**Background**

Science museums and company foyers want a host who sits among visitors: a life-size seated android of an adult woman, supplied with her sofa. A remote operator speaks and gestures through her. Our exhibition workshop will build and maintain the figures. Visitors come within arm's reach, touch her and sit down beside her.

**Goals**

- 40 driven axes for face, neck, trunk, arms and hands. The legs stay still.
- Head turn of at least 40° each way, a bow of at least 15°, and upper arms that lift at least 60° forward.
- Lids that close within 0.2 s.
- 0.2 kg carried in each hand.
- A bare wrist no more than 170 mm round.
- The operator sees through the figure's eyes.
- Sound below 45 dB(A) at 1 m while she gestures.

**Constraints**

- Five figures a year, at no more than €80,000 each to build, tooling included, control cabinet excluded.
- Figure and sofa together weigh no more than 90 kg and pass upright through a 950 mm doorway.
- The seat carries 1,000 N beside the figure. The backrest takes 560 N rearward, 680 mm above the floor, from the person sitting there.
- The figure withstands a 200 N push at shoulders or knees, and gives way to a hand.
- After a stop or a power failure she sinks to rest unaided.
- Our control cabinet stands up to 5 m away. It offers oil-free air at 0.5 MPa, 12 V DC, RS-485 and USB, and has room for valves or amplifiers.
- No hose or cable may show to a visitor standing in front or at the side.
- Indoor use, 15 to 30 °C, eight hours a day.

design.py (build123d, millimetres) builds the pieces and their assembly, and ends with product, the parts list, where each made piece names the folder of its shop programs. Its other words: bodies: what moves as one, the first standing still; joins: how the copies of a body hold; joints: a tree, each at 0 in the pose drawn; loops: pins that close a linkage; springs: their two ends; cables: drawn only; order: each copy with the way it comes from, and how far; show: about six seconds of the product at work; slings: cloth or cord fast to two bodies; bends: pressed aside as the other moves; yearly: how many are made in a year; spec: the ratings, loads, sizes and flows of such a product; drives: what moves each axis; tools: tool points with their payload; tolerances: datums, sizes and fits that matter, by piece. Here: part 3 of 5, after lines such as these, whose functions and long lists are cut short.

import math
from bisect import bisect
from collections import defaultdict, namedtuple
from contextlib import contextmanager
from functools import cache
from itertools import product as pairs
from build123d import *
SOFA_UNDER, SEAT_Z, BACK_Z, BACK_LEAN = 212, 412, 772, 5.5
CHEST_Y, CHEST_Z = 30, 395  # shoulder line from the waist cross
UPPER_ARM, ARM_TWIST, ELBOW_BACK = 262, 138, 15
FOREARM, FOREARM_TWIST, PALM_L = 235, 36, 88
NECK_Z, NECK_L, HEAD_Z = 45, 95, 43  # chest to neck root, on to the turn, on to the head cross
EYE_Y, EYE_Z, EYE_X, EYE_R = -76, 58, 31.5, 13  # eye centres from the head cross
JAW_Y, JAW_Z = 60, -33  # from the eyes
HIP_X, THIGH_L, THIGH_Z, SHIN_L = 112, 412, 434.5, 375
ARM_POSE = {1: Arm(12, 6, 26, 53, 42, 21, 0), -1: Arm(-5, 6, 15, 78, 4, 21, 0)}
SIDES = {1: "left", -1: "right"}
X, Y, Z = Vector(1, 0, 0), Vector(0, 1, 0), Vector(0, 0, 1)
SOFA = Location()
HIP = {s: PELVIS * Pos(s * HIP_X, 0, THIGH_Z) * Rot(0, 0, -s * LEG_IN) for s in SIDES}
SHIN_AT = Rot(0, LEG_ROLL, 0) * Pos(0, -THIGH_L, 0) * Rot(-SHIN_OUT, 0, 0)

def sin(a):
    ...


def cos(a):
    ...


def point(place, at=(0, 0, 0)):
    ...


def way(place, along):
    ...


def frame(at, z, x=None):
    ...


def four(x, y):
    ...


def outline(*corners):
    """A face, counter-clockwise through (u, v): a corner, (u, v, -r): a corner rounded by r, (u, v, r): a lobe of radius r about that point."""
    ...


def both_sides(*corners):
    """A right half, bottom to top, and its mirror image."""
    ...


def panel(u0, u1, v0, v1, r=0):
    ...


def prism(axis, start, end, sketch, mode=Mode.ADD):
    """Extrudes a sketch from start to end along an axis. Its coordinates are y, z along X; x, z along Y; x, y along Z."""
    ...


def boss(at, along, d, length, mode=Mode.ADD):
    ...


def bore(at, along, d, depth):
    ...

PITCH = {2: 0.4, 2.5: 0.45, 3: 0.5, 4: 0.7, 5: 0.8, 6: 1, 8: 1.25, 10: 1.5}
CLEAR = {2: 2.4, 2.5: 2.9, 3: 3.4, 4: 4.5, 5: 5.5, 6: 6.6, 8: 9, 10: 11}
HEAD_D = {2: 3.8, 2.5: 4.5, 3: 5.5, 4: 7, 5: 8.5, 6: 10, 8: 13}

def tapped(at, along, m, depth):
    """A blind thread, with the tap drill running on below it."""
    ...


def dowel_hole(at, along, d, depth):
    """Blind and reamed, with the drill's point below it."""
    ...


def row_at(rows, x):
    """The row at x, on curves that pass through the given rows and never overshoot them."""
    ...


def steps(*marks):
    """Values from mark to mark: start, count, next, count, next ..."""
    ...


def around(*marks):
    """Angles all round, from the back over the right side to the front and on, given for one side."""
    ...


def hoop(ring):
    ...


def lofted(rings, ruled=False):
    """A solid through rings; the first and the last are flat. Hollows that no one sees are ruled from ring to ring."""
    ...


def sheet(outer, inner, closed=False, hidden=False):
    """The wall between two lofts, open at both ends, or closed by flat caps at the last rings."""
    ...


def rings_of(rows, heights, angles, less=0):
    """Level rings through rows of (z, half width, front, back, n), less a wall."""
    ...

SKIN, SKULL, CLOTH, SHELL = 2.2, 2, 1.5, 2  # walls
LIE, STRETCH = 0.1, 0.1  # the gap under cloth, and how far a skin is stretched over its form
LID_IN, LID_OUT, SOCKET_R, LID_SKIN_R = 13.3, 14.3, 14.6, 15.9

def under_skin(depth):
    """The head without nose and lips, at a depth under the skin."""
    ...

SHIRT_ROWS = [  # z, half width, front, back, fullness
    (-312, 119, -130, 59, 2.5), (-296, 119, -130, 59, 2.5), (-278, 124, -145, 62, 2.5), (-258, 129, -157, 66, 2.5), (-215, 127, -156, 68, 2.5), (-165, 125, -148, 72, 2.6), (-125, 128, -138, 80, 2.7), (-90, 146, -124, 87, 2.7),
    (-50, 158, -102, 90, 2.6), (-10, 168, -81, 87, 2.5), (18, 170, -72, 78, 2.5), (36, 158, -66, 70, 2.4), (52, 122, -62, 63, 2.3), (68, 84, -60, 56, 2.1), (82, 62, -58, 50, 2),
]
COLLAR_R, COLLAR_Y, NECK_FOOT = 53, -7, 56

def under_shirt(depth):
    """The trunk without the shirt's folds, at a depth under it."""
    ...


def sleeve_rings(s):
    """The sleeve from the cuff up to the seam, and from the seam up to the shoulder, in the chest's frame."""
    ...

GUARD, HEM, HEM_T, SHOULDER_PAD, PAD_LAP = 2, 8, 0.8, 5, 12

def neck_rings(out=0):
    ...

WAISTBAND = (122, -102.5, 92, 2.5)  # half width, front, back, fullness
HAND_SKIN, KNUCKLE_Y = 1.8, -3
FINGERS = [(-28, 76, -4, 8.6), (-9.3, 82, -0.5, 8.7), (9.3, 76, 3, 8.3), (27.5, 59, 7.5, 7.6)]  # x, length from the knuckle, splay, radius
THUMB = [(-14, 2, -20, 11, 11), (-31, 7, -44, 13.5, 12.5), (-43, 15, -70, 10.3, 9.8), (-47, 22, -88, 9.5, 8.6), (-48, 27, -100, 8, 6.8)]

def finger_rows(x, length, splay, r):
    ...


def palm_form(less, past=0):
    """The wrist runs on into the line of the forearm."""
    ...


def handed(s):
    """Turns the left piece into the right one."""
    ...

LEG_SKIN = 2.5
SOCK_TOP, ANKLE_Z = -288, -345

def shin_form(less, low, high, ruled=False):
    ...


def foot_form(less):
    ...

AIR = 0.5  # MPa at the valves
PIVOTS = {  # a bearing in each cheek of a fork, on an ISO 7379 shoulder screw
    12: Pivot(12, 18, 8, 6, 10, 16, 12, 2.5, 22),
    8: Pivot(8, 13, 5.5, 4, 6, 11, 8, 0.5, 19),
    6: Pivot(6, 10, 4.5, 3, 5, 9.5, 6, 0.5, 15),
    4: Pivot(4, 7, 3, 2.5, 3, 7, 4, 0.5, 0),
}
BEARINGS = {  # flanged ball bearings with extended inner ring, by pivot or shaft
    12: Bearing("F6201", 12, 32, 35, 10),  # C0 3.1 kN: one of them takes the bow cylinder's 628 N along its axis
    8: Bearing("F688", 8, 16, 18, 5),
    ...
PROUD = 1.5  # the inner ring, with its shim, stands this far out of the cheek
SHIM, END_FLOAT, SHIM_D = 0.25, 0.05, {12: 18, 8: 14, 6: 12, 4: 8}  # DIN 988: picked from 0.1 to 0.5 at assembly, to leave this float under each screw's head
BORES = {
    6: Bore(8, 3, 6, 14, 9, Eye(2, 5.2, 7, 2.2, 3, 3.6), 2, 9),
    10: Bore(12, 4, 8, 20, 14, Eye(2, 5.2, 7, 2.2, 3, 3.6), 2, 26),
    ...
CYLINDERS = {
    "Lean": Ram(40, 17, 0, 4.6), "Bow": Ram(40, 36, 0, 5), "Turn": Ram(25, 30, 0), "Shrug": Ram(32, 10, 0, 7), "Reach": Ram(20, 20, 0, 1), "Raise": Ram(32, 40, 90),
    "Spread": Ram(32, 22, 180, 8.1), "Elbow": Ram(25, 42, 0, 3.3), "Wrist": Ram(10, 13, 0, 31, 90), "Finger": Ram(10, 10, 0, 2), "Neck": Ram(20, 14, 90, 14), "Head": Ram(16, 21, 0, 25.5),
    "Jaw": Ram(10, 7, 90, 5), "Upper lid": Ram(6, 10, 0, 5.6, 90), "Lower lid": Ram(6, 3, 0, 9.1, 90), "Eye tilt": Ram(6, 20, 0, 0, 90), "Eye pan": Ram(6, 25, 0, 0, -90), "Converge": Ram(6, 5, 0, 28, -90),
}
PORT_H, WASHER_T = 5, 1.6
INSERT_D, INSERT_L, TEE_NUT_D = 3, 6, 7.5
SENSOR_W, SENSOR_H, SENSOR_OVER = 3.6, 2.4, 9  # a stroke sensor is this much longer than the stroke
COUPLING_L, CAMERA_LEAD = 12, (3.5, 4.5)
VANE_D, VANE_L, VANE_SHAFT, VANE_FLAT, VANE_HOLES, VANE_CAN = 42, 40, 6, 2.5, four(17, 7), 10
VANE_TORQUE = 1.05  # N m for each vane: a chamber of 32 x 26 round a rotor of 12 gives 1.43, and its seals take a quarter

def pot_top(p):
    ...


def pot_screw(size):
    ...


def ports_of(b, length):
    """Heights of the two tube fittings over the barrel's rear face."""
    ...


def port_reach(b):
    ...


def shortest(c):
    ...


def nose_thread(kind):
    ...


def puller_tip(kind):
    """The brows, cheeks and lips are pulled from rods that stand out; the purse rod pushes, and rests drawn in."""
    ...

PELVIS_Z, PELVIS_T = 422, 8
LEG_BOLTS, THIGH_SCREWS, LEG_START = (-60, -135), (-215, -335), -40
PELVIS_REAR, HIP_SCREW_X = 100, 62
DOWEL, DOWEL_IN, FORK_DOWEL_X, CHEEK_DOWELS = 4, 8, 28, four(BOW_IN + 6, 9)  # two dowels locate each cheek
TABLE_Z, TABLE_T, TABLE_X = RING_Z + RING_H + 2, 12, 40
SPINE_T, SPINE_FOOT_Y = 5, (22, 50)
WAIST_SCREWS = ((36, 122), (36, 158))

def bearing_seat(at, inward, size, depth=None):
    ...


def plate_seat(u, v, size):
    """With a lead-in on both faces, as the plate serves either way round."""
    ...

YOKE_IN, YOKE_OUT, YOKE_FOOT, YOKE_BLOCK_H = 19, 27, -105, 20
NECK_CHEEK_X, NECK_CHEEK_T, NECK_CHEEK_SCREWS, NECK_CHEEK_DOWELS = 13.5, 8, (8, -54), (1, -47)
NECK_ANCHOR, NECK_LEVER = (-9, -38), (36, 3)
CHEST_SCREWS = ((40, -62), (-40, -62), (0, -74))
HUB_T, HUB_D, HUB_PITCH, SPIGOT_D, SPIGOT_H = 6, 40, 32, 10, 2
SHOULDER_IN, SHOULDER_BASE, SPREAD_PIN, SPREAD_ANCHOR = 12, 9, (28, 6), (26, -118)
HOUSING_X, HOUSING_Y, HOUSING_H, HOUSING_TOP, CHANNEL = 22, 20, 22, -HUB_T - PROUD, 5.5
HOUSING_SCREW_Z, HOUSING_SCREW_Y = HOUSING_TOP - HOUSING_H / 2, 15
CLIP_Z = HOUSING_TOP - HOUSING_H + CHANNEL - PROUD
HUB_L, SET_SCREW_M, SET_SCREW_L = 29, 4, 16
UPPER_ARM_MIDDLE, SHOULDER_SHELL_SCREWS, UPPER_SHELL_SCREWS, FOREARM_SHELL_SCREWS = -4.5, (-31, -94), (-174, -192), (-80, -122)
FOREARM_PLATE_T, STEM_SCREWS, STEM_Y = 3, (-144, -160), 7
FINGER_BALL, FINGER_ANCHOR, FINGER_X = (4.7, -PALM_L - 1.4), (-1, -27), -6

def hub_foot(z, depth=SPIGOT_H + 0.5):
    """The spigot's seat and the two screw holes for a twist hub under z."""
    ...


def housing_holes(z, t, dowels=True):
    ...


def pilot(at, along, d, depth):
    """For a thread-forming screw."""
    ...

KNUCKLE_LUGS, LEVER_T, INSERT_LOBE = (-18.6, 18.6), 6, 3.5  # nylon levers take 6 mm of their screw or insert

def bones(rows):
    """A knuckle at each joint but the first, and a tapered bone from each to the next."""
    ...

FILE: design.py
@cache
def make_thumb(s):
    with BuildPart() as part:
        bones(THUMB)
        prism("Y", -30, 50, outline((-70, -120), (-40, -120), (-36, -72), (-30.05, -70), (-17.05, -42), (-17.05, -22.05), (-70, -22.05)), Mode.INTERSECT)
        handed(s)
    return part.part


@cache
def make_fingers(s):
    """The four fingers bend as one about the knuckles."""
    with BuildPart() as part:
        for finger in FINGERS:
            bones(finger_rows(*finger))
        prism("X", -50, 50, outline((-20, -190), (60, -190), (60, -PALM_L - 4), (4, -PALM_L - 4), (KNUCKLE_Y, -PALM_L, 4.2), (-20, -PALM_L - 4)), Mode.INTERSECT)
        prism("X", -28, 27, panel(-4, 2, -PALM_L - 9.5, -PALM_L - 5, 1))
        prism("X", FINGER_X - 3 - LEVER_T, FINGER_X - 3, outline((KNUCKLE_Y + 1, -PALM_L - 2, 3), (*FINGER_BALL, INSERT_LOBE)))
        for x in KNUCKLE_LUGS:
            bore((x - 2.75, KNUCKLE_Y, -PALM_L), X, 9.6, 5.5)
        bore((FINGER_X - 3, *FINGER_BALL), X, 9, 45)
        bore((FINGER_X - 3, *FINGER_BALL), -X, INSERT_D, LEVER_T)
        bore((-50, KNUCKLE_Y, -PALM_L), X, 3.2, 100)
        handed(s)
    return part.part


# ---------------------------------------------------------------- Neck

HEAD_IN, HEAD_EAR, HEAD_ANCHOR_Z, HEAD_PLATE_Z, HEAD_PLATE_T = 15, (22, -8), 102, 22, 6
MAST_X, MAST_SCREWS, HEAD_PLATE_SCREWS = 10, (48, 84), four(5.5, 7.5)


@cache
def make_neck_cheek():
    with BuildPart() as part:
        prism("Z", 0, NECK_CHEEK_T, outline((-YOKE_IN, -61), (YOKE_IN, -61), (YOKE_IN, 16), (0, NECK_Z, 9), (-YOKE_IN, 16)))
        prism("Z", 0, NECK_CHEEK_T, outline((0, -18, 9), (0, -8, 9)), Mode.SUBTRACT)
        for y, z in ((0, NECK_Z), NECK_ANCHOR):
            bore((y, z, 0), Z, 5, NECK_CHEEK_T)
        for s, z in pairs(SIDES, NECK_CHEEK_SCREWS):
            tapped((s * YOKE_IN, z, NECK_CHEEK_T / 2), -X * s, 4, 9)
        for z in NECK_CHEEK_DOWELS:
            dowel_hole((-YOKE_IN, z, NECK_CHEEK_T / 2), X, DOWEL, DOWEL_IN + 1)
    return part.part


@cache
def make_neck_plate(ear):
    p, top = PIVOTS[6], NECK_L + HOUSING_TOP
    with BuildPart() as part:
        prism("Z", 0, p.cheek, outline((HOUSING_Y + 1, top, -3), (-HOUSING_Y - 1, top, -3), (-HOUSING_Y - 1, 62, -20), (0, 0, 11), *([(*NECK_LEVER, 7), (14, 24, -14)] if ear else []), (HOUSING_Y + 1, 62, -20)))
        plate_seat(0, 0, 6)
        housing_holes(NECK_L, p.cheek)
        for z in NECK_SHELL_SCREWS:
            bore((NECK_SHELL_Y, z, 0), Z, 3, p.cheek)
        bore((*NECK_LEVER, 0) if ear else (0, p.tab, 0), Z, 5 if ear else 3, p.cheek)
    return part.part


@cache
def make_neck_fork():
    p = PIVOTS[6]
    out, foot = HEAD_IN + p.cheek, -HEAD_Z
    with BuildPart() as part:
        prism("X", -out, out, outline((-HUB_D / 2, foot), (HUB_D / 2, foot), (HUB_D / 2, foot + 6), (10, foot + 6, -3.5), (10, -20, -6), (*HEAD_EAR, 5.5), (0, 0, 9.5), (-10, foot + 6, -3.5), (-HUB_D / 2, foot + 6)))
        prism("Y", -40, 40, panel(-HEAD_IN, HEAD_IN, foot + 6, 20), Mode.SUBTRACT)
        bore((HEAD_IN, 0, -p.tab), X, 3, p.cheek)
        for s in SIDES:
            bearing_seat((s * out, 0, 0), -X * s, 6)
            bore((s * out, *HEAD_EAR), -X * s, 4, p.cheek)
        hub_foot(foot, 6)
    return part.part


@cache
def make_head_cross():
    h = HEAD_IN - PIVOTS[6].gap
    with BuildPart() as part:
        prism("Z", -5, 5, outline(*both_sides((5, -h), (5, -5, -3.5), (h, -5), (h, 5), (5, 5, -3.5), (5, h))))
        bore((-h, 0, 0), X, 5, 2 * h)
        bore((0, -h, 0), Y, 5, 2 * h)
    return part.part


@cache
def make_head_yoke():
    """The fork on the head cross, and the mast that holds the two tilt cylinders."""
    p = PIVOTS[6]
    out, (y, _) = HEAD_IN + p.cheek, HEAD_EAR
    with BuildPart() as part:
        prism("Y", -out, y + 6, outline((0, 0, MAST_X), (MAST_X, HEAD_ANCHOR_Z + 6), (-MAST_X, HEAD_ANCHOR_Z + 6)))
        prism("X", -12, 12, panel(-HEAD_IN, HEAD_IN, -20, 13, 3.5), Mode.SUBTRACT)
        prism("X", -12, 12, panel(-40, y - 6, HEAD_PLATE_Z, 130, 3.5), Mode.SUBTRACT)
        prism("X", -12, 12, panel(out, 40, -20, HEAD_PLATE_Z, 3.5), Mode.SUBTRACT)
        bore((-MAST_X, y, HEAD_ANCHOR_Z), X, 4, 2 * MAST_X)
        tapped((0, -out, p.tab), Y, 3, 7)
        for s in SIDES:
            bearing_seat((0, s * out, 0), -Y * s, 6)
        for z in MAST_SCREWS:
            bore((0, y - 6, z), Y, 3, 12)
        for x, v in HEAD_PLATE_SCREWS:
            bore((x, v, HEAD_PLATE_Z), -Z, 3, 9)
    return part.part


# ---------------------------------------------------------------- Head, about the middle between the eye centres

PLATE_Z = HEAD_PLATE_Z - EYE_Z
PLATE_TOP, PLATE_X, PLATE_FRONT = PLATE_Z + HEAD_PLATE_T, 44, 20
WALL_Y, WALL_T, WALL_SCREWS = 54, 4, ((-20, 76), (20, 76))
BRACKET_SCREWS, MOUTH_SCREWS, SKULL_SCREW_X, BROW_SCREW_Z = (42, 58), ((-13, 33), (13, 33)), 25, 56
TAIL_TOP, TAIL_T, CONVERGE_Y, PAN_Y, PAN_ANCHOR = -2.5, LEVER_T, 16, 24, (34.5, 30)
BAR_Y, BAR_T, TILT_BALL, TILT_ANCHOR = 19, 4, (-14, 27, 0), (-14, 27, 59)
UPPER_LID_BALL, UPPER_LID_ANCHOR, UPPER_LID_SPAN = (12, 13 * cos(68), 13 * sin(68)), (12, 47.5, 30), (24, 80)
LOWER_LID_BALL, LOWER_LID_ANCHOR, LOWER_LID_SPAN = (-15.1, 11, 1.5), (-15.1, 14, 42.5), (-66, -34)  # with both cylinders at their ends, the lids' edges stay 3 degrees apart
LID_BRIDGE = 9  # radius of the bridge between the two lids of a bail
LID_BEAD, LID_PIN, EYE_PIN = 10, 3.03, 2.03  # degrees of each lid that the skin is bonded to; the holes that turn on the pins are reamed
CRADLE_LUGS, LOWER_LID_LUGS, UPPER_LID_LUGS = (2.75, 5.85), (6.1, 10.6), (10.85, 13.85)
JAW_ARM_X, JAW_BALL, JAW_ANCHOR = PLATE_X + PIVOTS[4].gap, (35, -40), (40, 14)
JAW_OUT, JAW_SEAT = JAW_ARM_X + PIVOTS[4].cheek, BEARINGS[4].od + 0.1  # with room for the glue
TEETH_TOP, TEETH_H, LUG_T, MOUTH_LUG = -55, 10.5, 3, 4
ROW_Y, ROW_TIP, ROW_LUG = 68, 53, 64  # the five cord cylinders stand in a row behind the wall, their clamps above the mast
CORD_ROW = {"right cheek": ("Cheek", -30), "lips widen": ("Lip widen", -14.5), "brows knit": ("Brow knit", 0), "brows lift": ("Brow lift", 14.5), "left cheek": ("Cheek", 30)}
PULLER_AT = {  # the cylinder's front face, the way its rod points, the way its fittings point
    **{axis: (kind, (x, ROW_Y, ROW_TIP - puller_tip(kind)), Z, Y) for axis, (kind, x) in CORD_ROW.items()},
    "lips purse": ("Lip purse", (0, 23, -44), -Y, X),
}
LINER_HOLES = {1: 1.5, 2: 2.6, 4: 3.1}  # by the number of liners
LINER_STOP_L, BROW_WINDOW, MOUTH_WINDOW, CLAMP_WINDOW = 4, (1.5, 49, 21, 43), (-45, 45, -70, -39.5), (-36, 36, 38, 65)
LINER_STOPS = {  # lugs of the skull for the liners' front ends: the mouth that faces the skin anchor, the way on from it, the lug's foot
    "brows lift": [((s * x, y, 45), Z, (s * (x + 0.5), y - 2.5, 47)) for x, y in ((24, -12.5), (39, -5.5)) for s in SIDES],
    "brows knit": [((0, -14, 28), Y, (0, -18.5, 35))],
    "lips widen": [((s * 41.5, 5.5, -64.5), Vector(s, 3, 0).normalized(), (s * 50, 6, -53)) for s in SIDES],
    **{f"{side} cheek": [((s * 43, -2.5, -38), Vector(s * 2, 2, 3).normalized(), (s * 47, -5, -34))] for s, side in SIDES.items()},  # up and outward, along the skin
}
BRIDGE, BRIDGE_AT = (26, 14, 3), (16, 45)


def puller_place(axis):
    _, at, along, ports = PULLER_AT[axis]
    return frame(at, along, ports)


@cache
def make_camera_bridge():
    wide, deep, high = BRIDGE
    with BuildPart() as part:
        prism("Z", 0, high, panel(-wide / 2, wide / 2, -deep / 2, deep / 2, 1))
    return part.part


@cache
def make_head_plate():
    rear = -EYE_Y + 12
    with BuildPart() as part:
        prism("Z", 0, HEAD_PLATE_T, outline(*both_sides((33, PLATE_FRONT, -2), (33, 48, -4), (PLATE_X, 50, -1), (PLATE_X, 72, -4), (34, 80, -6), (16, 80, -4), (12, rear, -2))))
        for x, y in HEAD_PLATE_SCREWS:
            bore((x, y - EYE_Y, 0), Z, CLEAR[3], HEAD_PLATE_T)
        for x, y in (*WALL_SCREWS, *MOUTH_SCREWS):
            bore((x, y, 0), Z, 3, HEAD_PLATE_T)
        for s in SIDES:
            tapped((s * PLATE_X, JAW_Y, JAW_Z - PLATE_Z), -X * s, 3, 8)
            tapped((s * SKULL_SCREW_X, PLATE_FRONT, HEAD_PLATE_T / 2), Y, 3, 7)
    return part.part


@cache
def make_face_wall():
    back = WALL_Y + WALL_T
    with BuildPart() as part:
        prism("Y", WALL_Y, back, outline(*both_sides((40, PLATE_TOP), (40, 48, -10), (35, ROW_LUG + LUG_T, -1))))
        prism("Y", WALL_Y, back, panel(-28, 28, -22, 6, 6), Mode.SUBTRACT)
        for x, y in WALL_SCREWS:
            prism("Z", PLATE_TOP, PLATE_TOP + 4, panel(*sorted((0.6 * x, x + math.copysign(3.5, x))), back, y + 4))
            bore((x, y, PLATE_TOP), Z, CLEAR[3], 4)
        prism("X", 36, JAW_OUT, outline((*JAW_ANCHOR, INSERT_LOBE), (WALL_Y, 10), (WALL_Y, 26)))
        bore((JAW_OUT, *JAW_ANCHOR), -X, INSERT_D, INSERT_L + 1)
        for axis, (kind, x) in CORD_ROW.items():
            for z, d in ((PULLER_AT[axis][1][2], CLEAR[nose_thread(kind)]), (ROW_LUG, LINER_HOLES[len(LINER_STOPS[axis])])):
                r = max(d / 2 + 2.5, 4)
                prism("Z", z, z + LUG_T, outline((x - r, back - 1), (x + r, back - 1), (x, ROW_Y, r)))
                bore((x, ROW_Y, z), Z, d, LUG_T)
        for z in BRACKET_SCREWS:
            bore((0, WALL_Y, z), Y, CLEAR[3], WALL_T)
    return part.part


@cache
def make_eye_bracket():
    half = BORES[6].eye.half
    with BuildPart() as part:
        prism("X", -2.5, 2.5, outline((0, 0, 3.3), (5, 3.5), (22, 24, -10), (*UPPER_LID_ANCHOR[1:], 4), (WALL_Y, 34), (WALL_Y, 64), (8, 64, -3), (8, 13, -10), (2.5, 5)))
        prism("X", -2.5, 2.5, outline((28, 40, 7), (36, 48, 5)), Mode.SUBTRACT)
        prism("X", -6, 6, panel(WALL_Y - 10, WALL_Y, 36, 64))
        prism("X", -4, 4, panel(4, 18, BROW_SCREW_Z - 4, BROW_SCREW_Z + 4))
        for x, y, z in (TILT_ANCHOR, UPPER_LID_ANCHOR, LOWER_LID_ANCHOR):
            out = X * math.copysign(1, x)
            boss((0, y, z), out, 6, abs(x) - half)
            pilot(Vector(x, y, z) - out * half, -out, 2.2, 8)
        bore((-3, 0, 0), X, 3.1, 6)
        pilot((0, 4, BROW_SCREW_Z), Y, 2.9, 9)
        for z in BRACKET_SCREWS:
            pilot((0, WALL_Y, z), -Y, 2.9, 9.5)
    return part.part


def shaft_lugs(span, sketch):
    for s in SIDES:
        prism("X", s * span[0], s * span[1], sketch)


@cache
def make_eye_cradle():
    with BuildPart() as part:
        shaft_lugs(CRADLE_LUGS, outline((0, 0, 3.2), (13, -2.8), (13, 2.8)))
        prism("X", -CRADLE_LUGS[1], CRADLE_LUGS[1], panel(13, BAR_Y, -2.8, 2.8))
        bore((-10, 0, 0), X, LID_PIN, 20)
        for s in SIDES:
            pilot((s * 2.8, BAR_Y, 0), -Y, 2.2, 6)
    return part.part


@cache
def make_eye_bar():
    x, y, _ = TILT_BALL
    with BuildPart() as part:
        prism("Z", -2.25, 2.6, panel(-EYE_X - 2, EYE_X + 2, BAR_Y, BAR_Y + BAR_T))
        for s in SIDES:
            prism("Z", -2.25, 2.25, outline((s * EYE_X, 0, 2.6), (s * EYE_X + 2, BAR_Y), (s * EYE_X - 2, BAR_Y)))
            bore((s * EYE_X, 0, -3), Z, EYE_PIN, 6)
            bore((s * 2.8, BAR_Y, 0), Y, CLEAR[2], BAR_T)
        prism("Z", -2.25, 2.25, outline((EYE_X - 4, BAR_Y + BAR_T), (EYE_X + 2, BAR_Y + BAR_T), (*PAN_ANCHOR, 3)))
        boss((*PAN_ANCHOR, 0), -Z, 5.2, TAIL_T - TAIL_TOP)
        pilot((*PAN_ANCHOR, TAIL_TOP - TAIL_T), Z, 2.2, 10)
        prism("X", x + 3, x + 3 + LEVER_T, outline((BAR_Y + BAR_T, -2.25), (y, 0, 2.8), (BAR_Y + BAR_T, 2.25)))
        pilot((x + 3, y, 0), X, 2.2, LEVER_T)
    return part.part


@cache
def make_eye_carrier(s):
    pins = (CONVERGE_Y, PAN_Y) if s < 0 else (CONVERGE_Y,)
    with BuildPart() as part:
        boss((0, -5, 0), Y, 19.7, 8)
        prism("Z", TAIL_TOP, -TAIL_TOP, outline((-11, -1), (-4, -3.2), (4, -3.2), (11, -1), (11, 4), (-11, 4)), Mode.SUBTRACT)
        prism("Z", TAIL_TOP - TAIL_T, TAIL_TOP, outline((-4.5, 2), (4.5, 2), (0, pins[-1], 2.8)))
        bore((0, 0, -10), Z, 2.1, 20)
        bore((CAMERA_LEAD[0], -5, CAMERA_LEAD[1]), Y, 2, 8)  # way for the camera's lead
        for y in pins:
            pilot((0, y, TAIL_TOP), -Z, 2.2, TAIL_T)
    return part.part


IRIS_D, IRIS_Y = 11.6, -10.5


@cache
def make_eyeball():
    with BuildPart() as part:
        Sphere(EYE_R, rotation=(90, 0, 0))
        bore((0, 3, 0), Y, 30, 12)
        for d, y in ((20, -5), (14, -7.5), (4.1, -EYE_R)):
            bore((0, 3, 0), -Y, d, 3 - y)
        bore((0, IRIS_Y, 0), -Y, IRIS_D + 0.1, 4)
    return part.part


@cache
def make_iris():
    with BuildPart() as part:
        Sphere(EYE_R, rotation=(90, 0, 0))
        boss((0, IRIS_Y, 0), -Y, IRIS_D, 4, Mode.INTERSECT)
        bore((0, 0, 0), -Y, 4.1, EYE_R)
    return part.part


@cache
def make_lids(upper):
    """Both lids of a pair on one bail, with its two eyes and its lever. A bead along each edge carries the skin's lid."""
    (low, high), lugs = (UPPER_LID_SPAN, UPPER_LID_LUGS) if upper else (LOWER_LID_SPAN, LOWER_LID_LUGS)
    x, y, z = UPPER_LID_BALL if upper else LOWER_LID_BALL
    strut = (low + high) / 2 if upper else low + 6
    middle = (-5 * cos(strut), 5 * sin(strut))
    with BuildPart() as part:
        with BuildSketch(Plane.XY.rotated((180 - low, 0, 0))):
            Rectangle(2 * EYE_X - 14, LID_BRIDGE, align=(Align.CENTER, Align.MIN))
            with Locations((EYE_X, 0), (-EYE_X, 0)):
                Circle(LID_OUT)
                Circle(LID_IN, mode=Mode.SUBTRACT)
            with Locations((0, 4.3)):
                Rectangle(120, 30, align=(Align.CENTER, Align.MIN), mode=Mode.INTERSECT)
        revolve(axis=Axis((0, 0, 0), -X), revolution_arc=high - low)
        with BuildSketch(Plane.XY.rotated((180 - (low if upper else high - LID_BEAD), 0, 0))):
            with Locations((EYE_X, 0), (-EYE_X, 0)):
                Circle(SOCKET_R - 0.02)
                Circle(LID_OUT - 0.4, mode=Mode.SUBTRACT)
            with Locations((0, 9)):
                Rectangle(120, 30, align=(Align.CENTER, Align.MIN), mode=Mode.INTERSECT)
        revolve(axis=Axis((0, 0, 0), -X), revolution_arc=LID_BEAD)
        shaft_lugs(lugs, outline((0, 0, 3.3), (*middle, 1)))
        if upper:
            prism("X", x - 3 - LEVER_T, x - 3, outline((-5 * cos(high - 12), 5 * sin(high - 12), 1), (y, z, 2.8), (-1.5, 9)))
        else:
            prism("X", -lugs[1], -lugs[0], outline((0, 0, 3.3), (y, z, 2.8)))
            boss((x + 3, y, z), X, 5.2, LEVER_T)
        pilot((x - math.copysign(3, x), y, z), -X * x, 2.2, LEVER_T)
        bore((-20, 0, 0), X, LID_PIN, 40)
    return part.part


@cache
def make_mouth_frame():
    with BuildPart() as part:
        prism("Y", 20, 23, outline((-17, TEETH_TOP), (17, TEETH_TOP), (17, PLATE_Z), (-17, PLATE_Z)))
        prism("Z", TEETH_TOP, TEETH_TOP + 2, outline((-17, 20), (-19, -2, -8), (0, -14, -14), (19, -2, -8), (17, 20)))
        for s in SIDES:  # guides that keep the lip pusher from turning
            prism("X", s * 4.3, s * 6.5, panel(-9, -2, TEETH_TOP + 1, -41))
        for x, y in MOUTH_SCREWS:
            prism("Z", PLATE_Z - MOUTH_LUG, PLATE_Z, panel(x - 4, x + 4, 22, y + 4))
            bore((x, y, PLATE_Z), -Z, CLEAR[3], MOUTH_LUG)
        bore(point(puller_place("lips purse")), -Y, CLEAR[nose_thread("Lip purse")], LUG_T)
    return part.part


@cache
def make_lip_pusher():
    _, y, z = point(puller_place("lips purse"), (0, 0, puller_tip("Lip purse")))
    with BuildPart() as part:
        prism("X", -4, 4, outline((y + 5, z + 3.5), (-14, z + 3.5, -3), (-21.4, -56), (-21.4, -61), (-19, -61), (-19, -56), (-12, z - 3.5), (y + 5, z - 3.5)))
        bore((0, y, z), Y, 3.1, 5)
    return part.part


@cache
def make_teeth():
    """One arch, upper or lower; the gum lies at z = 0."""
    with BuildPart() as part:
        for a in steps(-81, 9, 81):
            at = Vector(16 * sin(a), 6 - 18.5 * cos(a))
            with BuildSketch():
                with Locations(at):
                    Ellipse(3.4, 2 + abs(a) / 80, rotation=a)
            extrude(amount=-TEETH_H)
        prism("Z", -3.5, 0, outline((-19.5, 8), (-19.5, -6, -8), (0, -18, -14), (19.5, -6, -8), (19.5, 8)))
    return part.part


@cache
def make_tongue():
    with BuildPart() as part:
        prism("Z", 0, 5, outline((0, 2, 8), (10, 22, -3), (-10, 22, -3)))
        fillet(part.edges().group_by(Axis.Z)[-1], 2.5)
    return part.part


# ---------------------------------------------------------------- Shells

WELL_FLOOR = 3
RIM = 1.2  # where an opening runs out at a slant through a wall, its edge is cut back to a square rim of this height
ARM_HOLE = (94, -70, 82, -180, 110)  # from x outward: front, back, foot and top
ARM_HOLE_RIM = [(ARM_HOLE[0], -12), (112, -26), (126, -44), (134, -69)]  # x, z along its front edge
CHEST_FOOT, WAIST_TOP, WAIST_LIP, LIP_GAP = -214, -217, -201, 5.5  # the waist's lip slides inside the chest as it breathes


def hollowed(outer, inner, keep, wells, d):
    """A shell between two forms, inside a region, with sunk screws. wells: where each floor bears, and the way out."""
    for at, out in wells:
        boss(at, out, HEAD_D[d] + 4.5, 200)
    add(outer, mode=Mode.INTERSECT)
    add(outer - inner)
    add(keep, mode=Mode.INTERSECT)
    for at, out in wells:
        bore(at, out, CLEAR[d], WELL_FLOOR)
        bore(Vector(at) + out * WELL_FLOOR, out, HEAD_D[d] + 1.5, 200)


def region(x0, x1, y0, y1, z0, z1):
    return Solid.make_box(abs(x1 - x0), abs(y1 - y0), abs(z1 - z0), Plane((min(x0, x1), min(y0, y1), min(z0, z1))))


def trunk_forms():
    return under_shirt(CLOTH + LIE), under_shirt(CLOTH + LIE + SHELL)


def chest_wells(s):
    return [((x, s * YOKE_OUT, z), Y * s) for x, z in CHEST_SCREWS]


def arm_hole(s, more=0):
    x, front, back, foot, top = ARM_HOLE
    return Solid.extrude(Pos(s * (x - more), 0, 0) * (Plane.YZ * panel(front - more, back + more, foot - more, top + more, 40 + more)), X * s * 120)


def arm_hole_rim(s):
    """What is cut back from the arm hole's front edge."""
    line = [Vector(s * x, ARM_HOLE[1] + RIM, z) for x, z in ARM_HOLE_RIM]
    beyond = [line[-1], line[-1] + X * s * 20, line[0] + X * s * 60, line[0] + Z * 20, line[0]]
    return Solid.extrude(Face(Wire([Edge.make_spline(line), *Wire.make_polygon(beyond, close=False).edges()])), Y * -5 * RIM)


def lug_room(s):
    """For the collar link's lug."""
    prism("Y", 40, 120, panel(s * 100 - 16, s * 100 + 16, -14, 28, 8), Mode.SUBTRACT)

@cache
def make_shoulder_pad(s):
    """It closes the shells' arm hole round the shoulder shell, and laps under their edges."""
    skin = CLOTH + LIE
    with BuildPart() as part:
        add((under_shirt(skin) - under_shirt(skin + SHOULDER_PAD - 1)) & arm_hole(s, -0.02))
        add((under_shirt(skin + SHELL + 0.3) - under_shirt(skin + SHOULDER_PAD)) & arm_hole(s, PAD_LAP))
        add(lofted(sleeve_rings(s)[1][1]), mode=Mode.SUBTRACT)
        lug_room(s)
    return max(part.solids(), key=lambda solid: solid.volume)


@cache
def make_chest_shell(s):
    """The front for s = -1, the back for s = 1."""
    with BuildPart() as part:
        hollowed(*trunk_forms(), region(-200, 200, s * 0.3, s * 200, CHEST_FOOT, 74), chest_wells(s), 4)
        if s < 0:
            bore((0, COLLAR_Y - 10, NECK_FOOT), Z, 2 * COLLAR_R, 60)
        for side in SIDES:
            add(arm_hole(side), mode=Mode.SUBTRACT)
            if s < 0:
                add(arm_hole_rim(side), mode=Mode.SUBTRACT)
            lug_room(side)
    return part.part


def waist_wells(s):
    return [((s * (TABLE_X + SPINE_T), y - CHEST_Y, z - CHEST_Z), X * s) for y, z in WAIST_SCREWS]


WAIST_RIB, HIP_RIB, RIB_BACK, BELT = 11, 12, 7, (-320, -312.2)  # the waist's ribs are shallow at the back, where the looms rise


def level(rows, z, less):
    """The section of a form at a height, less a wall."""
    return Face(Wire([hoop([p - Z * z for p in rings_of(rows, [z], around(0, 14, 180), less)[0]])]))


@cache
def make_waist_shell(s):
    """With a rib under each screw, and a belt below the shirt's hem for the skirt's waistband."""
    wide, front, back, n = WAISTBAND
    band = [(z, wide, front - CHEST_Y, back - CHEST_Y, n) for z in BELT]
    half = region(s * 0.3, s * 200, -200, 200, BELT[0], WAIST_TOP)
    with BuildPart() as part:
        for (_, _, z), _ in waist_wells(s):
            prism("Z", z - 1.5, z + 1.5, panel(-200, 200, -200, 200))
            prism("Z", z - 1.5, z + 1.5, Pos(0, RIB_BACK) * level(SHIRT_ROWS, z, CLOTH + WAIST_RIB), Mode.SUBTRACT)
        hollowed(*trunk_forms(), half, waist_wells(s), 4)
        add((Solid.extrude(Pos(0, 0, BELT[0]) * level(band, BELT[0], CLOTH + LIE), Z * (BELT[1] - BELT[0])) - Solid.extrude(Pos(0, RIB_BACK / 2, BELT[0]) * level(band, BELT[0], WAIST_RIB), Z * 10)) & half)
        side, wall = panel(*sorted((s * 0.3, s * 200)), -200, 200), CLOTH + LIE + SHELL
        inside = level(SHIRT_ROWS, WAIST_LIP, wall + LIP_GAP + SHELL)
        prism("Z", WAIST_TOP - 2.5, WAIST_TOP - 0.5, (level(SHIRT_ROWS, WAIST_TOP, wall - 1) - inside) & side)
        prism("Z", WAIST_TOP - 0.5, WAIST_LIP, (level(SHIRT_ROWS, WAIST_LIP, wall + LIP_GAP) - inside) & side)
    return part.part


HIP_ROWS = [(413, 162, -135, 124, 2.6), (470, 172, -135, 128, 2.6), (520, 166, -125, 124, 2.5), (566, 142, -112, 108, 2.4)]


def plain_forms(rows, less=0):
    return [lofted(rings_of(rows, steps(rows[0][0] - past, 9, rows[-1][0] + past), around(0, 10, 180), less + wall), wall > 0) for wall, past in ((0, 0), (SHELL, 1))]


def hip_wells():
    return [((s * HIP_SCREW_X, PELVIS_REAR, PELVIS_Z - PELVIS_T / 2), Y) for s in SIDES]


@cache
def make_hip_shell():
    """With a rib up from each screw, and three level ribs."""
    rows, lining = [(405, *HIP_ROWS[0][1:]), *HIP_ROWS[1:], (586, 130, -105, 100, 2.4)], 3
    with BuildPart() as part:
        for s in SIDES:
            prism("X", s * HIP_SCREW_X - 3, s * HIP_SCREW_X + 3, outline((PELVIS_REAR, SEAT_Z), (140, SEAT_Z), (140, 565), (92, 565), (PELVIS_REAR, 500)))
        for z in (PELVIS_Z + 1, 490, 556):
            prism("Z", z, z + 4, panel(-200, 200, -30, 200) - level(rows, z, lining + HIP_RIB))
        hollowed(*plain_forms(rows, lining), region(-200, 200, -30, 200, SEAT_Z + 0.5, 565), hip_wells(), 4)
    return part.part


LAP_ROWS = [(-165, 142, -112, 112, 3.4), (-120, 156, -124, 124, 3.2), (-70, 163, -130, 130, 3.2), (-30.6, 165, -130, 130, 3.2)]  # y, half width, under and top about the seat
LAP_SCREWS, LAP_OPENING = ((22, -95), (-22, -95), (0, -148)), (112, -66)


def lap_wells():
    return [((x, y, PELVIS_Z), Z) for x, y in LAP_SCREWS]


@cache
def make_lap_shell():
    """An arch from the hips to the thighs, over the waist's cylinders."""
    forms = [lofted([[Vector(p.X, p.Z, p.Y + SEAT_Z) for p in ring] for ring in rings_of(LAP_ROWS, steps(LAP_ROWS[0][0] - past, 6, LAP_ROWS[-1][0] + past), around(0, 12, 180), wall)], wall > 0) for wall, past in ((0, 0), (SHELL, 1))]
    x, y = LAP_OPENING
    with BuildPart() as part:
        hollowed(*forms, region(-200, 200, -200, 0, SEAT_Z + 0.5, 600), lap_wells(), 4)
        prism("Z", 480, 600, panel(-x, x, y, 60, 30), Mode.SUBTRACT)
    return part.part


NECK_SHELL_D, NECK_SHELL_Y, NECK_SHELL_Z, NECK_SHELL_SCREWS = 83, -7, (30, 53), (41, 55)  # the chin passes over its rim when the head nods with the jaw open
NECK_EAR_FOOT, NECK_EAR_TIP, NECK_EAR_Z = 15, 3, 61  # half widths and top of the ear for its upper screw


def neck_wells():
    return [((HOUSING_X + PIVOTS[6].cheek, 0, z), X) for z in NECK_SHELL_SCREWS]


@cache
def make_neck_shell():
    """One half of the ring that carries the neck's skin under the scarf."""
    foot, rim = NECK_SHELL_Z
    side = outline((-60, foot), (60, foot), (60, rim), (NECK_EAR_FOOT, rim, -6), (NECK_EAR_TIP, NECK_EAR_Z, -6), (-NECK_EAR_TIP, NECK_EAR_Z, -6), (-NECK_EAR_FOOT, rim, -6), (-60, rim))
    keep = Solid.extrude(Pos(0.3, 0, 0) * (Plane.YZ * side), X * 60)
    with BuildPart() as part:
        forms = [Rot(0, 0, 180) * Solid.make_cylinder(NECK_SHELL_D / 2 - wall, 100) for wall in (0, SHELL)]
        hollowed(*forms, keep, neck_wells(), 3)
    return part.part


SHOULDER_ROWS = [(-114, 42, -39, 39, 2.3, 5), (-95, 45, -41.5, 41.5, 2.3, 5.5), (-62, 46, -45, 45, 2.3, 7), (-38, 46.5, -46, 46, 2.3, 5), (0, 46.5, -44.5, 44.5, 2.2, 0), (22, 37, -35, 35, 2.1, -6), (29, 27, -26, 26, 2, -11.5)]  # as the sleeve's rows


def shoulder_wells(s):
    return [((UPPER_ARM_MIDDLE, s * (SHOULDER_IN - PIVOTS[8].gap), z), Y * s) for z in SHOULDER_SHELL_SCREWS]


@cache
def make_shoulder_shell(s):
    """Half of the cover over the shoulder's fork and the spread cylinder, open toward the armpit. The left arm's front half (s = -1) is the right arm's rear one."""
    rows, heights = [r[:5] for r in SHOULDER_ROWS], steps(SHOULDER_ROWS[0][0], 7, 0, 5, SHOULDER_ROWS[-1][0])
    forms = [lofted([[p + X * row_at(SHOULDER_ROWS, p.Z)[-1] for p in ring] for ring in rings_of(rows, [heights[0] - past, *heights[1:-1], heights[-1] + past], around(0, 10, 180), wall)], wall > 0) for wall, past in ((0, 0), (SHELL + 0.2, 0.5))]
    keep = Solid.extrude(Pos(0, s * 0.3, 0) * (Plane.XZ * outline((-18, -120), (70, -120), (70, 40), (-2, 40), (-2, 22, -10), (-18, 0, -20))), Y * s * 60)
    with BuildPart() as part:
        hollowed(*forms, keep, shoulder_wells(s), 3)
        rim = heights[-1] - RIM
        prism("Z", rim - 2 * SHELL, rim + SHELL, Pos(row_at(SHOULDER_ROWS, rim)[-1], 0) * level(rows, rim, 0), Mode.SUBTRACT)  # squares the crown's opening
    return part.part


UPPER_SHELL_FOOT, FOREARM_SHELL_TOP, FOREARM_SHELL_FOOT, CUFF_FOOT = -196.5, -69, -203, -218
UPPER_SHELL_ROWS = [(-202, 40, -51, 51, 2.6), (-141, 40, -51, 51, 2.6)]
FOREARM_SHELL_ROWS = [(-204, 29.5, -25.5, 22.5, 2.3), (-176, 30.8, -26.8, 25.8, 2.3), (-150, 33.5, -28.5, 28.5, 2.4), (-110, 37, -33, 33, 2.4), (-68, 38, -35, 35, 2.4)]


def upper_wells(s):
    return [((s * (HOUSING_X + PIVOTS[6].cheek), 0, z), X * s) for z in UPPER_SHELL_SCREWS]


def forearm_wells(s):
    return [((s * (HOUSING_X + FOREARM_PLATE_T), 0, z), X * s) for z in FOREARM_SHELL_SCREWS]


@cache
def make_upper_arm_shell():
    with BuildPart() as part:
        hollowed(*plain_forms(UPPER_SHELL_ROWS, CLOTH + LIE), region(0.3, 60, -60, 60, UPPER_SHELL_FOOT, -142), upper_wells(1), 3)
        for s in SIDES:
            bore((0, s * (ELBOW_BACK + HOUSING_SCREW_Y), HOUSING_SCREW_Z - ARM_TWIST), X, 9, 60)
    return part.part


@cache
def make_forearm_shell(s):
    with BuildPart() as part:
        hollowed(*plain_forms(FOREARM_SHELL_ROWS, CLOTH + LIE), region(s * 0.3, s * 60, -60, 60, FOREARM_SHELL_FOOT, FOREARM_SHELL_TOP), forearm_wells(s), 3)
        wrist = Pos(0, 0, -FOREARM) * Rot(-ARM_POSE[1].bend, 0, 0)  # a cuff, to which the hand's skin is bonded
        outer, inner = (wrist * palm_form(less, 5) for less in (HAND_SKIN + 0.02, HAND_SKIN + SHELL))
        rim = Solid.extrude(Pos(0, 0, FOREARM_SHELL_FOOT + 0.3) * level(FOREARM_SHELL_ROWS, FOREARM_SHELL_FOOT, CLOTH + 1), Z * SHELL)
        add((outer + rim - inner) & region(s * 0.3, s * 60, -60, 60, CUFF_FOOT, FOREARM_SHELL_FOOT + SHELL))
        bore((0, STEM_Y, STEM_SCREWS[1]), X * s, 7, 60)
    return part.part


def skull_forms():
    return under_skin(SKIN - STRETCH), under_skin(SKIN - STRETCH + SKULL)


def skull_wells():
    return [*(((s * SKULL_SCREW_X, PLATE_FRONT, PLATE_Z + HEAD_PLATE_T / 2), -Y) for s in SIDES), ((0, 4, BROW_SCREW_Z), -Y)]


def cap_wells():
    return [((0, HEAD_EAR[0] + 6 - EYE_Y, z - EYE_Z), Y) for z in MAST_SCREWS]


SKULL_SEAM = 74


@cache
def make_skull():
    with BuildPart() as part:
        hollowed(*skull_forms(), region(-90, 90, -50, SKULL_SEAM - 0.2, -58, 120), skull_wells(), 3)
        prism("X", -90, 90, outline((10, -60), (80, -60), (80, -30), (62, -36, -20), (44, -58, -20), (10, -59)), Mode.SUBTRACT)  # follows the line of the jaw
        prism("Y", -40, 22, panel(-49, 49, -17, 18, 12), Mode.SUBTRACT)
        prism("Y", -40, 10, panel(*MOUTH_WINDOW, 5), Mode.SUBTRACT)
        for s in SIDES:
            prism("Y", -40, 10, panel(*sorted(s * x for x in BROW_WINDOW[:2]), *BROW_WINDOW[2:], 3), Mode.SUBTRACT)
        for at, along, foot in sum(LINER_STOPS.values(), []):
            middle = Vector(at) + along * LINER_STOP_L / 2
            boss(at, along, 4.6, LINER_STOP_L)
            boss(middle, Vector(foot) - middle, 3.4, (Vector(foot) - middle).length)
            bore(Vector(at) - along, along, 1.5, LINER_STOP_L + 2)
    return part.part


@cache
def make_skull_cap():
    with BuildPart() as part:
        hollowed(*skull_forms(), region(-90, 90, SKULL_SEAM + 0.2, 180, -34, 120), cap_wells(), 3)
        prism("Y", 100, 180, panel(*CLAMP_WINDOW, 10), Mode.SUBTRACT)  # under the wig: the way to the cord clamps
    return part.part


JAW_TOP, JAW_FOOT = TEETH_TOP - 2 * TEETH_H - 1, -103


@cache
def make_jaw():
    p = PIVOTS[4]
    outer, inner = skull_forms()
    with BuildPart() as part:
        for s in SIDES:
            prism("X", s * JAW_ARM_X, s * (JAW_ARM_X + p.cheek), outline((JAW_Y, JAW_Z, 8), (*JAW_BALL, 4), (32, -56, -8), (24, -80), (42, -80), (48, -56, -20)))
            prism("X", s * 36, s * (JAW_ARM_X + p.cheek), panel(26, 42, JAW_TOP - 3, JAW_TOP))
        prism("Z", JAW_TOP - 2, JAW_TOP, panel(-45, 45, -30, 24))
        add(outer, mode=Mode.INTERSECT)
        add((outer - inner) & region(-70, 70, -40, 42, JAW_FOOT, JAW_TOP - 0.5))
        extrude(section(inner, Plane.XY.offset(JAW_FOOT + RIM)), 2 * RIM, both=True, mode=Mode.SUBTRACT)  # squares the opening under the chin
        prism("X", -70, 70, outline((-12, -104), (44, -104), (44, -82)), Mode.SUBTRACT)  # room for the neck when the head nods and tilts
        for s in SIDES:
            bore((s * JAW_ARM_X, JAW_Y, JAW_Z), X * s, JAW_SEAT, p.cheek)
        boss((JAW_ARM_X + 1, *JAW_BALL), -X, 2 * INSERT_LOBE, LEVER_T - p.cheek + 1)
        bore((JAW_OUT, *JAW_BALL), -X, INSERT_D, LEVER_T)
    return part.part


@cache
def make_neck_skin():
    """From the edge of the face skin down into the collar."""
    with BuildPart() as part:
        add(sheet(neck_rings(), neck_rings(-SKIN)))
    return part.part


# ---------------------------------------------------------------- Legs

LEG_D, LEG_WALL, KNEE_R, SHIN_SCREW_Z, SOLE_T, VAMP_Y = 25, 4, 62, -80, 7, -52
FOOT_UNDER = 2.1  # the foot lies this far inside the shoe's outside
THIGH_ROWS = [(-456, 20, -40, 20, 2.2), (-444, 39, -62, 43, 2.3), (-412, 49, -80, 67, 2.4), (-350, 53, -85, 81, 2.4), (-260, 58, -92, 93, 2.3), (-166, 61, -100, 103, 2.3)]  # y, half width, under, top
FOOT = {s: HIP[s] * Pos(*tuple(point(SHIN_AT, (0, 0, -SHIN_L)))[:2], -THIGH_Z) for s in SIDES}


def leg_path():
    knee, down = Vector(0, -THIGH_L, 0), way(SHIN_AT, -Z)
    return FilletPolyline((0, LEG_START, 0), knee, knee + down * SHIN_L, radius=KNEE_R)


@cache
def make_leg_tube():
    path = leg_path()
    with BuildPart() as part:
        with BuildSketch(Plane((0, LEG_START, 0), z_dir=-Y)):
            Circle(LEG_D / 2)
            Circle(LEG_D / 2 - LEG_WALL, mode=Mode.SUBTRACT)
        sweep(path=path)
        for y in LEG_BOLTS:
            bore((0, y, -LEG_D), Z, CLEAR[6], 2 * LEG_D)
        for y in THIGH_SCREWS:
            bore((0, y, 0), Z, 4, LEG_D)
        bore(point(SHIN_AT, (0, 0, SHIN_SCREW_Z)), way(SHIN_AT, -Y), 4, LEG_D)
    return part.part


def thigh_wells():
    return [((0, y, LEG_D / 2), Z) for y in THIGH_SCREWS]


@cache
def make_thigh_shell():
    forms = [lofted([[Vector(p.X, p.Z, p.Y) for p in ring] for ring in rings_of(THIGH_ROWS, steps(THIGH_ROWS[0][0] + wall, 5, -412, 9, -166 + wall), around(0, 10, 180), wall)], wall > 0) for wall in (0, SHELL)]
    with BuildPart() as part:
        hollowed(*forms, region(-90, 90, -480, -174, -20, 120), thigh_wells(), 4)
    return part.part


@cache
def make_shin_shell():
    top = SHIN_SCREW_Z + 10
    outer, inner = (shin_form(LEG_SKIN - STRETCH + wall, ANKLE_Z - wall, top + wall, wall > 0) for wall in (0, SHELL))
    with BuildPart() as part:
        for z in (SHIN_SCREW_Z - 22, ANKLE_Z + 12):
            prism("Z", z, z + 3, panel(-70, 70, -70, 80))
            for s in SIDES:
                bore((s * 20, 0, z), Z, 5, 3)  # lets the powder out
        hollowed(outer, inner, region(-70, 70, -70, 80, ANKLE_Z - 1, 0), [((0, -LEG_D / 2, SHIN_SCREW_Z), -Y)], 4)
        for z in (SHIN_SCREW_Z - 22, ANKLE_Z + 12):
            bore((0, 0, z), Z, LEG_D + 0.4, 3)
    return part.part


@cache
def make_foot():
    shin = FOOT[1].inverse() * HIP[1] * SHIN_AT
    with BuildPart() as part:
        add(foot_form(FOOT_UNDER))
        prism("Z", SOLE_T, 120, panel(-60, 60, -200, 80), Mode.INTERSECT)
        add(shin * shin_form(LIE, ANKLE_Z - 28, ANKLE_Z - 0.2))
        bore(point(shin, (0, 0, ANKLE_Z)), way(shin, Z), 90, 30)
        prism("Z", 0, 22, outline((0, -125, 22), (22, -50, -10), (0, 12, 22), (-22, -50, -10)), Mode.SUBTRACT)
        prism("Z", 0, 44, outline((0, -55, 16), (0, 14, 20)), Mode.SUBTRACT)
        bore(point(shin, (0, 0, -SHIN_L)), way(shin, Z), LEG_D + 0.3, 60)
    return part.part


@cache
def make_shoe():
    with BuildPart() as part:
        add(foot_form(0) - foot_form(FOOT_UNDER + STRETCH))
        prism("Z", SOLE_T - 1, 120, panel(-60, 60, -200, VAMP_Y), Mode.INTERSECT)
        prism("Z", 0, SOLE_T, outline((0, -148, 33), (47, -110, -60), (46, -50, -100), (0, 20, 37), (-46, -50, -100), (-47, -110, -60)))
    return part.part


# ---------------------------------------------------------------- Putting it together

PIECES, PLACES, BODIES, LINKS = {}, defaultdict(list), defaultdict(list), {"sofa": SOFA}
JOINS, JOINTS, LOOPS, DRIVES, SLINGS, SPRINGS, ORDER = [], [], [], [], [], [], [[]]
PORTS, TUBE_D, SENSORS = {}, {}, {}  # by axis: the two tube fittings, their tube, and the sensor's outlet
STEEL = "steel"


def xyz(v):
    return [round(c, 4) for c in Vector(v)]


def across(x):
    """Where a plate lies whose outline is drawn in y and z; it is thick toward +X."""
    return frame((x, 0, 0), X, Y)


def facing(y):
    """Where a plate lies whose outline is drawn in x and z; it is thick toward -Y."""
    return frame((0, y, 0), -Y, X)


def turned_round(s):
    """The piece for one side serves the other when it is turned round."""
    return Rot(0, 0, 90 - 90 * s)


def thread(male, d, start, end, pitch=None):
    return {"male": male, "d": d, "pitch": pitch or PITCH[d], "from": xyz(start), "to": xyz(end)}


def bought(name, what, material=None, **more):
    PIECES[name] = {"bought": what, **({"material": material} if material else {}), **more}
    return name


def copy_of(name, body, at=Location(), link=None):
    """One more copy in a body, placed in that body's frame or in another link's."""
    PLACES[name].append(LINKS[link or body] * at)
    BODIES[body].append(f"{name}-{len(PLACES[name])}")
    return BODIES[body][-1]


def step(copies, link, out, travel):
    """out: the way that they come from, or several moves from their place outward."""
    moves = {"path": [xyz(way(LINKS[link], move)) for move in out]} if isinstance(out, list) else {"from": xyz(way(LINKS[link], out).normalized()), "travel": travel}
    ORDER[-1].append({"put": copies, **moves})


def join(copy, joins):
    """joins: the kind of join, and the copy or copies that this one is joined to."""
    for kind, others in joins.items():
        JOINS.extend([copy, other, kind] for other in ([others] if isinstance(others, str) else others))


def put(name, body, at=Location(), out=Z, travel=60, **joins):
    copy = copy_of(name, body, at)
    step([copy], body, out, travel)
    join(copy, joins)
    return copy


@contextmanager
def group(name, link, out, travel=60):
    """What is built on the bench first."""
    ORDER.append([])
    yield
    built = ORDER.pop()
    ORDER[-1].append({"group": name, "steps": built})
    step([f"@{name}"], link, out, travel)


def screws(m, length, body, spots, out, travel=None):
    """Socket screws, or thread-forming ones where m is 2.2 or 2.9. In the figure, screws into metal go in with medium thread locker."""
    name = bought(f"Screw M{m}x{length}", f"ISO4762 M{m}x{length}") if m in PITCH else bought(f"Tapping screw {m}x{length}", f"TAPPING {m}x{length}")
    step([copy_of(name, body, frame(at, out)) for at in spots], body, out, travel or length + 4)


def washers(m, body, spots, out, count=1, travel=10):
    """Returns the spots on top of them."""
    for _ in range(count):
        step([copy_of(bought(f"Washer M{m}", f"ISO7089 M{m}"), body, frame(at, out)) for at in spots], body, out, travel)
        spots = [Vector(at) + out * WASHER_T for at in spots]
    return spots


def bolts(m, length, spots, out, grip, under=(0, 1), travel=None):
    """Through bolts of the sofa. under: the washers under head and nut."""
    screws(m, length, "sofa", washers(m, "sofa", spots, out, under[0]), out, travel)
    ends = washers(m, "sofa", [Vector(at) - out * grip for at in spots], -out, under[1], 25)
    step([copy_of(bought(f"Nut M{m}", f"ISO4032 M{m}"), "sofa", frame(at, -out)) for at in ends], "sofa", -out, 25)


def spacer(m, length, body, at, out):
    return put(f"Spacer {m}x{length}", body, frame(at, out), out, 4)


def dowel(d, length, body, at, out, **joins):
    """m6: pressed into H7 in metal, glued into nylon."""
    return put(bought(f"Dowel {d}x{length}", f"ISO2338 {d}x{length}"), body, frame(at, out), out, length + 20, **joins)


def joint(name, on, moves, place, axis, low, high, drawn=0, kind="hinge", at=(0, 0, 0)):
    LINKS[moves] = place
    JOINTS.append({"name": name, "type": kind, "on": on, "moves": moves, "at": xyz(point(place, at)), "axis": xyz(way(place, axis)), "range": [round(low - drawn, 2), round(high - drawn, 2)]})
    return moves


def thrust(bore_d):
    return AIR * math.pi * bore_d ** 2 / 4


def levers(axis, fixed, moved):
    """The lever of a cylinder between two points, in m, all through the range of a hinge."""
    hinge = next(j for j in JOINTS if j["name"] == axis)
    at, along = Vector(hinge["at"]), Vector(hinge["axis"])
    pins = [(moved - at).rotate(Axis((0, 0, 0), along), angle) for angle in steps(hinge["range"][0], 10, hinge["range"][1])]
    return [abs(pin.cross((pin + at - fixed).normalized()).dot(along)) / 1000 for pin in pins]


def drive(name, by, outputs, speed, coupled=None):
    """outputs: through the range, with the other axes as drawn. Rated at 70 % of the least, for friction and the valve's margin; the peak is the most."""
    DRIVES.append({"joint": name, "by": by, "rated": round(0.7 * min(outputs), 2), "peak": round(max(outputs), 2), "speed": speed, **({"with": coupled} if coupled else {})})


def bearing(size, cheek, body, inner, face):
    """A flanged ball bearing at a face of its body: pressed into metal, glued into the nylon jaw."""
    name = BEARINGS[size].name
    rings = [copy_of(bought(f"Bearing {name} {ring} ring", f"flanged ball bearing {name}ZZ, extended inner ring", STEEL), owner, face, body) for ring, owner in (("outer", body), ("inner", inner))]
    JOINS.append([rings[0], cheek, "glue" if size == 4 else "press"])
    step(rings, body, way(face, Z), 12)


def with_bearings(name, body, at, size, seats, out=Z, travel=60):
    """A fork or a cheek; its bearings go in on the bench. seats: the link that turns in each, its face and the way out."""
    with group(f"{name.lower()} {len(PLACES[name]) + 1}", body, out, travel):
        copy = put(name, body, at)
        for inner, face, face_out in seats:
            bearing(size, copy, body, inner, frame(face, face_out))
    return copy


def potentiometer(axis, size, body, inner, face, screw):
    """Its hexagon is set into the screw's socket with low-strength retaining compound, which leaves no lost motion."""
    p, what = PIVOTS[size], f"rotary potentiometer 5 kOhm, conductive plastic, {PIVOTS[size].key} mm hexagon drive, lead with keyed plug"
    parts = [copy_of(bought(f"Potentiometer {size}", what, "PBT-GF30", finish="black plastic"), body, face), copy_of(bought(f"Potentiometer {size} shaft", what, STEEL), inner, face, body)]
    step(parts, body, way(face, Z), 12)
    JOINS.append([parts[1], screw, "glue"])
    screws(3, pot_screw(size), body, [point(face, (p.tab, 0, pot_top(p) - 4.5))], way(face, Z))
    SENSORS[axis] = (body, point(face, (0, 0, pot_top(p))), way(face, Z))


def pivot(size, body, inner, at, out, axis=None, tab=None):
    """Shim and shoulder screw in one bearing of a fork; with a tab, the axis's potentiometer too."""
    p, face = PIVOTS[size], frame(at, out, tab)
    long = p.cheek + p.gap + PROUD
    name = bought(f"Shoulder screw {size}", f"shoulder screw ISO 7379 {size} x {long:g}, M{p.m}, with locking patch", STEEL, finish="blackened steel", threads=[thread(True, p.m, Z * (PROUD - long), Z * (PROUD - long - p.thread))])
    step([copy_of(bought(f"Shim {size}", f"shim ring DIN 988 {size} x {SHIM_D[size]} x {SHIM}", STEEL), inner, face, body)], body, out, 4)
    step([screw := copy_of(name, inner, face, body)], body, out, long + p.thread + 2)
    if tab:
        potentiometer(axis, size, body, inner, face, screw)


def stroke_sensor(kind, axis, barrel, body, middle, od, stroke):
    """middle: on the barrel's axis, with X toward the sensor."""
    name = bought(f"{kind} sensor", f"magnetic stroke sensor, {stroke} mm, 5 V 3 mA, analogue, lead with keyed plug", "PBT-GF30", finish="black plastic")
    put(name, body, middle, way(middle, X), 8, glue=barrel)
    SENSORS[axis] = (body, point(middle, (od / 2 + SENSOR_H, 0, 0)), way(middle, X))


def insert(piece, body, at, out):
    put(bought("Insert M2", f"INSERT M2x{INSERT_L}"), body, frame(at, out), out, 20, press=piece)


LIFT_BY_PUSHING = ("Shrug", "Raise")  # the other cylinders are rated on their rod side
PAIRED = ("Head", "Wrist")  # two cylinders share two axes
CARRIED = ("Head", "Spread")  # the barrel rides on the moved link
End = namedtuple("End", "body face out length spacer washers nylon", defaults=(0, 0, False))  # a rod end is screwed to this face, over a spacer; only those of bore 6 go straight into nylon


def cylinder(kind, axis, rear, front, link, out, speed, coupled=None, turn=1, facing_side=1):
    """An air cylinder between two ball ends; it works a hinge, or its own stroke is the axis. -1 puts on the other side: turn, its fittings; facing_side, its sensor."""
    c, lever = CYLINDERS[kind], any(j["name"] == axis for j in JOINTS)
    b, what = BORES[c.bore], f"air cylinder, double acting, bore {c.bore}, stroke {c.stroke}, with ball rod ends, end pads and magnet"
    centres = [Vector(e.face) + e.out * (e.spacer + b.eye.half) for e in (rear, front)]
    start, end = (point(LINKS[e.body], at) for e, at in zip((rear, front), centres))
    along, pin = (end - start).normalized(), way(LINKS[rear.body], rear.out * turn)
    pin = (pin - along * pin.dot(along)).normalized()
    barrel, rod = f"{axis} barrel", f"{axis} rod"
    LINKS[barrel] = frame(start, along, pin)
    JOINTS.append({"name": f"{axis} cylinder swing", "type": "ball", "on": rear.body, "moves": barrel, "at": xyz(start), "axis": xyz(pin), "range": {"tilt": [-25, 25], "lean": [-25, 25], "turn": [-30, 30]}})  # the eye turns freely on its ball and tips 25 degrees at most
    joint(f"{axis} stroke" if lever else axis, barrel, rod, frame(end, along, pin), Z, shortest(c), shortest(c) + c.stroke, (end - start).length, "slide", (0, 0, -b.nose))
    LOOPS.append({"between": [rod, front.body], "type": "ball", "at": xyz(end), "axis": xyz(way(LINKS[front.body], front.out))})
    for e in (rear, front):
        if e.spacer:
            spacer(b.eye.m, e.spacer, e.body, e.face, e.out)
    grams = b.grams * (1 + c.stroke / (8 * c.bore))
    parts = [copy_of(bought(f"{kind} cylinder", what, "aluminium", grams=round(0.75 * grams)), barrel), copy_of(bought(f"{kind} piston rod", what, STEEL), rod)]
    balls = [copy_of(bought(f"{kind} rod end ball", what, STEEL), e.body, frame(at, e.out)) for e, at in zip((rear, front), centres)]
    if c.sensor is None:
        step(parts + balls, link, out, 50)
    else:
        with group(f"{axis} cylinder", link, out, 50):
            step(parts + balls, link, Z, 50)
            stroke_sensor(kind, axis, parts[0], barrel, Pos(0, 0, b.tail + (b.dead + c.stroke) / 2) * Rot(0, 0, c.sensor * facing_side), b.od, c.stroke)
    for e, at in zip((rear, front), centres):
        screws(2.2 if e.nylon else b.eye.m, e.length, e.body, washers(b.eye.m, e.body, [at + e.out * b.eye.half], e.out, e.washers, 4), e.out)
    force = (thrust(c.bore) - (0 if kind in LIFT_BY_PUSHING else thrust(b.rod))) * (2 if kind in PAIRED else 1)
    drive(axis, parts, [force * arm for arm in (levers(axis, *((end, start) if kind in CARRIED else (start, end))) if lever else [1])], speed, coupled)
    radial = Vector(cos(c.ports), sin(c.ports), 0)
    PORTS[axis] = [(barrel, radial * port_reach(b) + Z * (b.tail + z), radial) for z in ports_of(b, b.dead + c.stroke)]
    TUBE_D[axis] = b.port


def twist_unit(axis, housing_body, hub_body, housing_at, hub_at, vanes):
    """A hub in two bearings, turned by a vane actuator under it."""
    foot, what = HOUSING_TOP - HOUSING_H, f"rotary vane actuator {VANE_D} x {VANE_L}, {('single vane, 180', 'double vane, 90')[vanes - 1]} degrees, {VANE_TORQUE * vanes:g} N m, long shaft, with potentiometer"
    kind = ("Single", "Double")[vanes - 1]
    housing = put("Twist housing", housing_body, housing_at)
    for z, out in ((HOUSING_TOP, Z), (foot + CHANNEL, -Z)):
        bearing("twist", housing, housing_body, hub_body, housing_at * frame(Z * z, out))
    parts = [copy_of(bought(f"{kind} vane case", what, "aluminium", grams=150, threads=[thread(False, 3, (x, y, 0), (x, y, -9)) for x, y in VANE_HOLES]), housing_body, housing_at * Pos(0, 0, foot)), copy_of(bought(f"{kind} vane shaft", what, STEEL), hub_body, hub_at * Pos(0, 0, foot))]
    step(parts, housing_body, -Z, 35)
    screws(3, 25, housing_body, [point(housing_at, (x, y, HOUSING_TOP - 3.5)) for x, y in VANE_HOLES], Z)
    put("Twist hub", hub_body, hub_at, Z, 35)
    step([copy_of(bought("E-clip", "DIN6799 9"), hub_body, housing_at * Pos(0, 0, CLIP_Z - 1.1), housing_body)], housing_body, -Y, 35)
    put(bought("Set screw", f"ISO4026 M{SET_SCREW_M}x{SET_SCREW_L}"), hub_body, hub_at * frame((VANE_FLAT + SET_SCREW_L, 0, -HUB_T / 2), X), way(hub_at, X), 25)
    drive(axis, parts, [VANE_TORQUE * vanes], 90)
    PORTS[axis] = [(housing_body, point(housing_at, (s * 16, 0, foot - VANE_L - 4)), -Z) for s in SIDES]
    TUBE_D[axis] = 3
    SENSORS[axis] = (housing_body, point(housing_at, (0, -11, foot - VANE_L - VANE_CAN / 2)), -Y)
    return housing


def hub_screws(body, z):
    screws(4, 12, body, [(0, s * HUB_PITCH / 2, z + 6) for s in SIDES], Z)
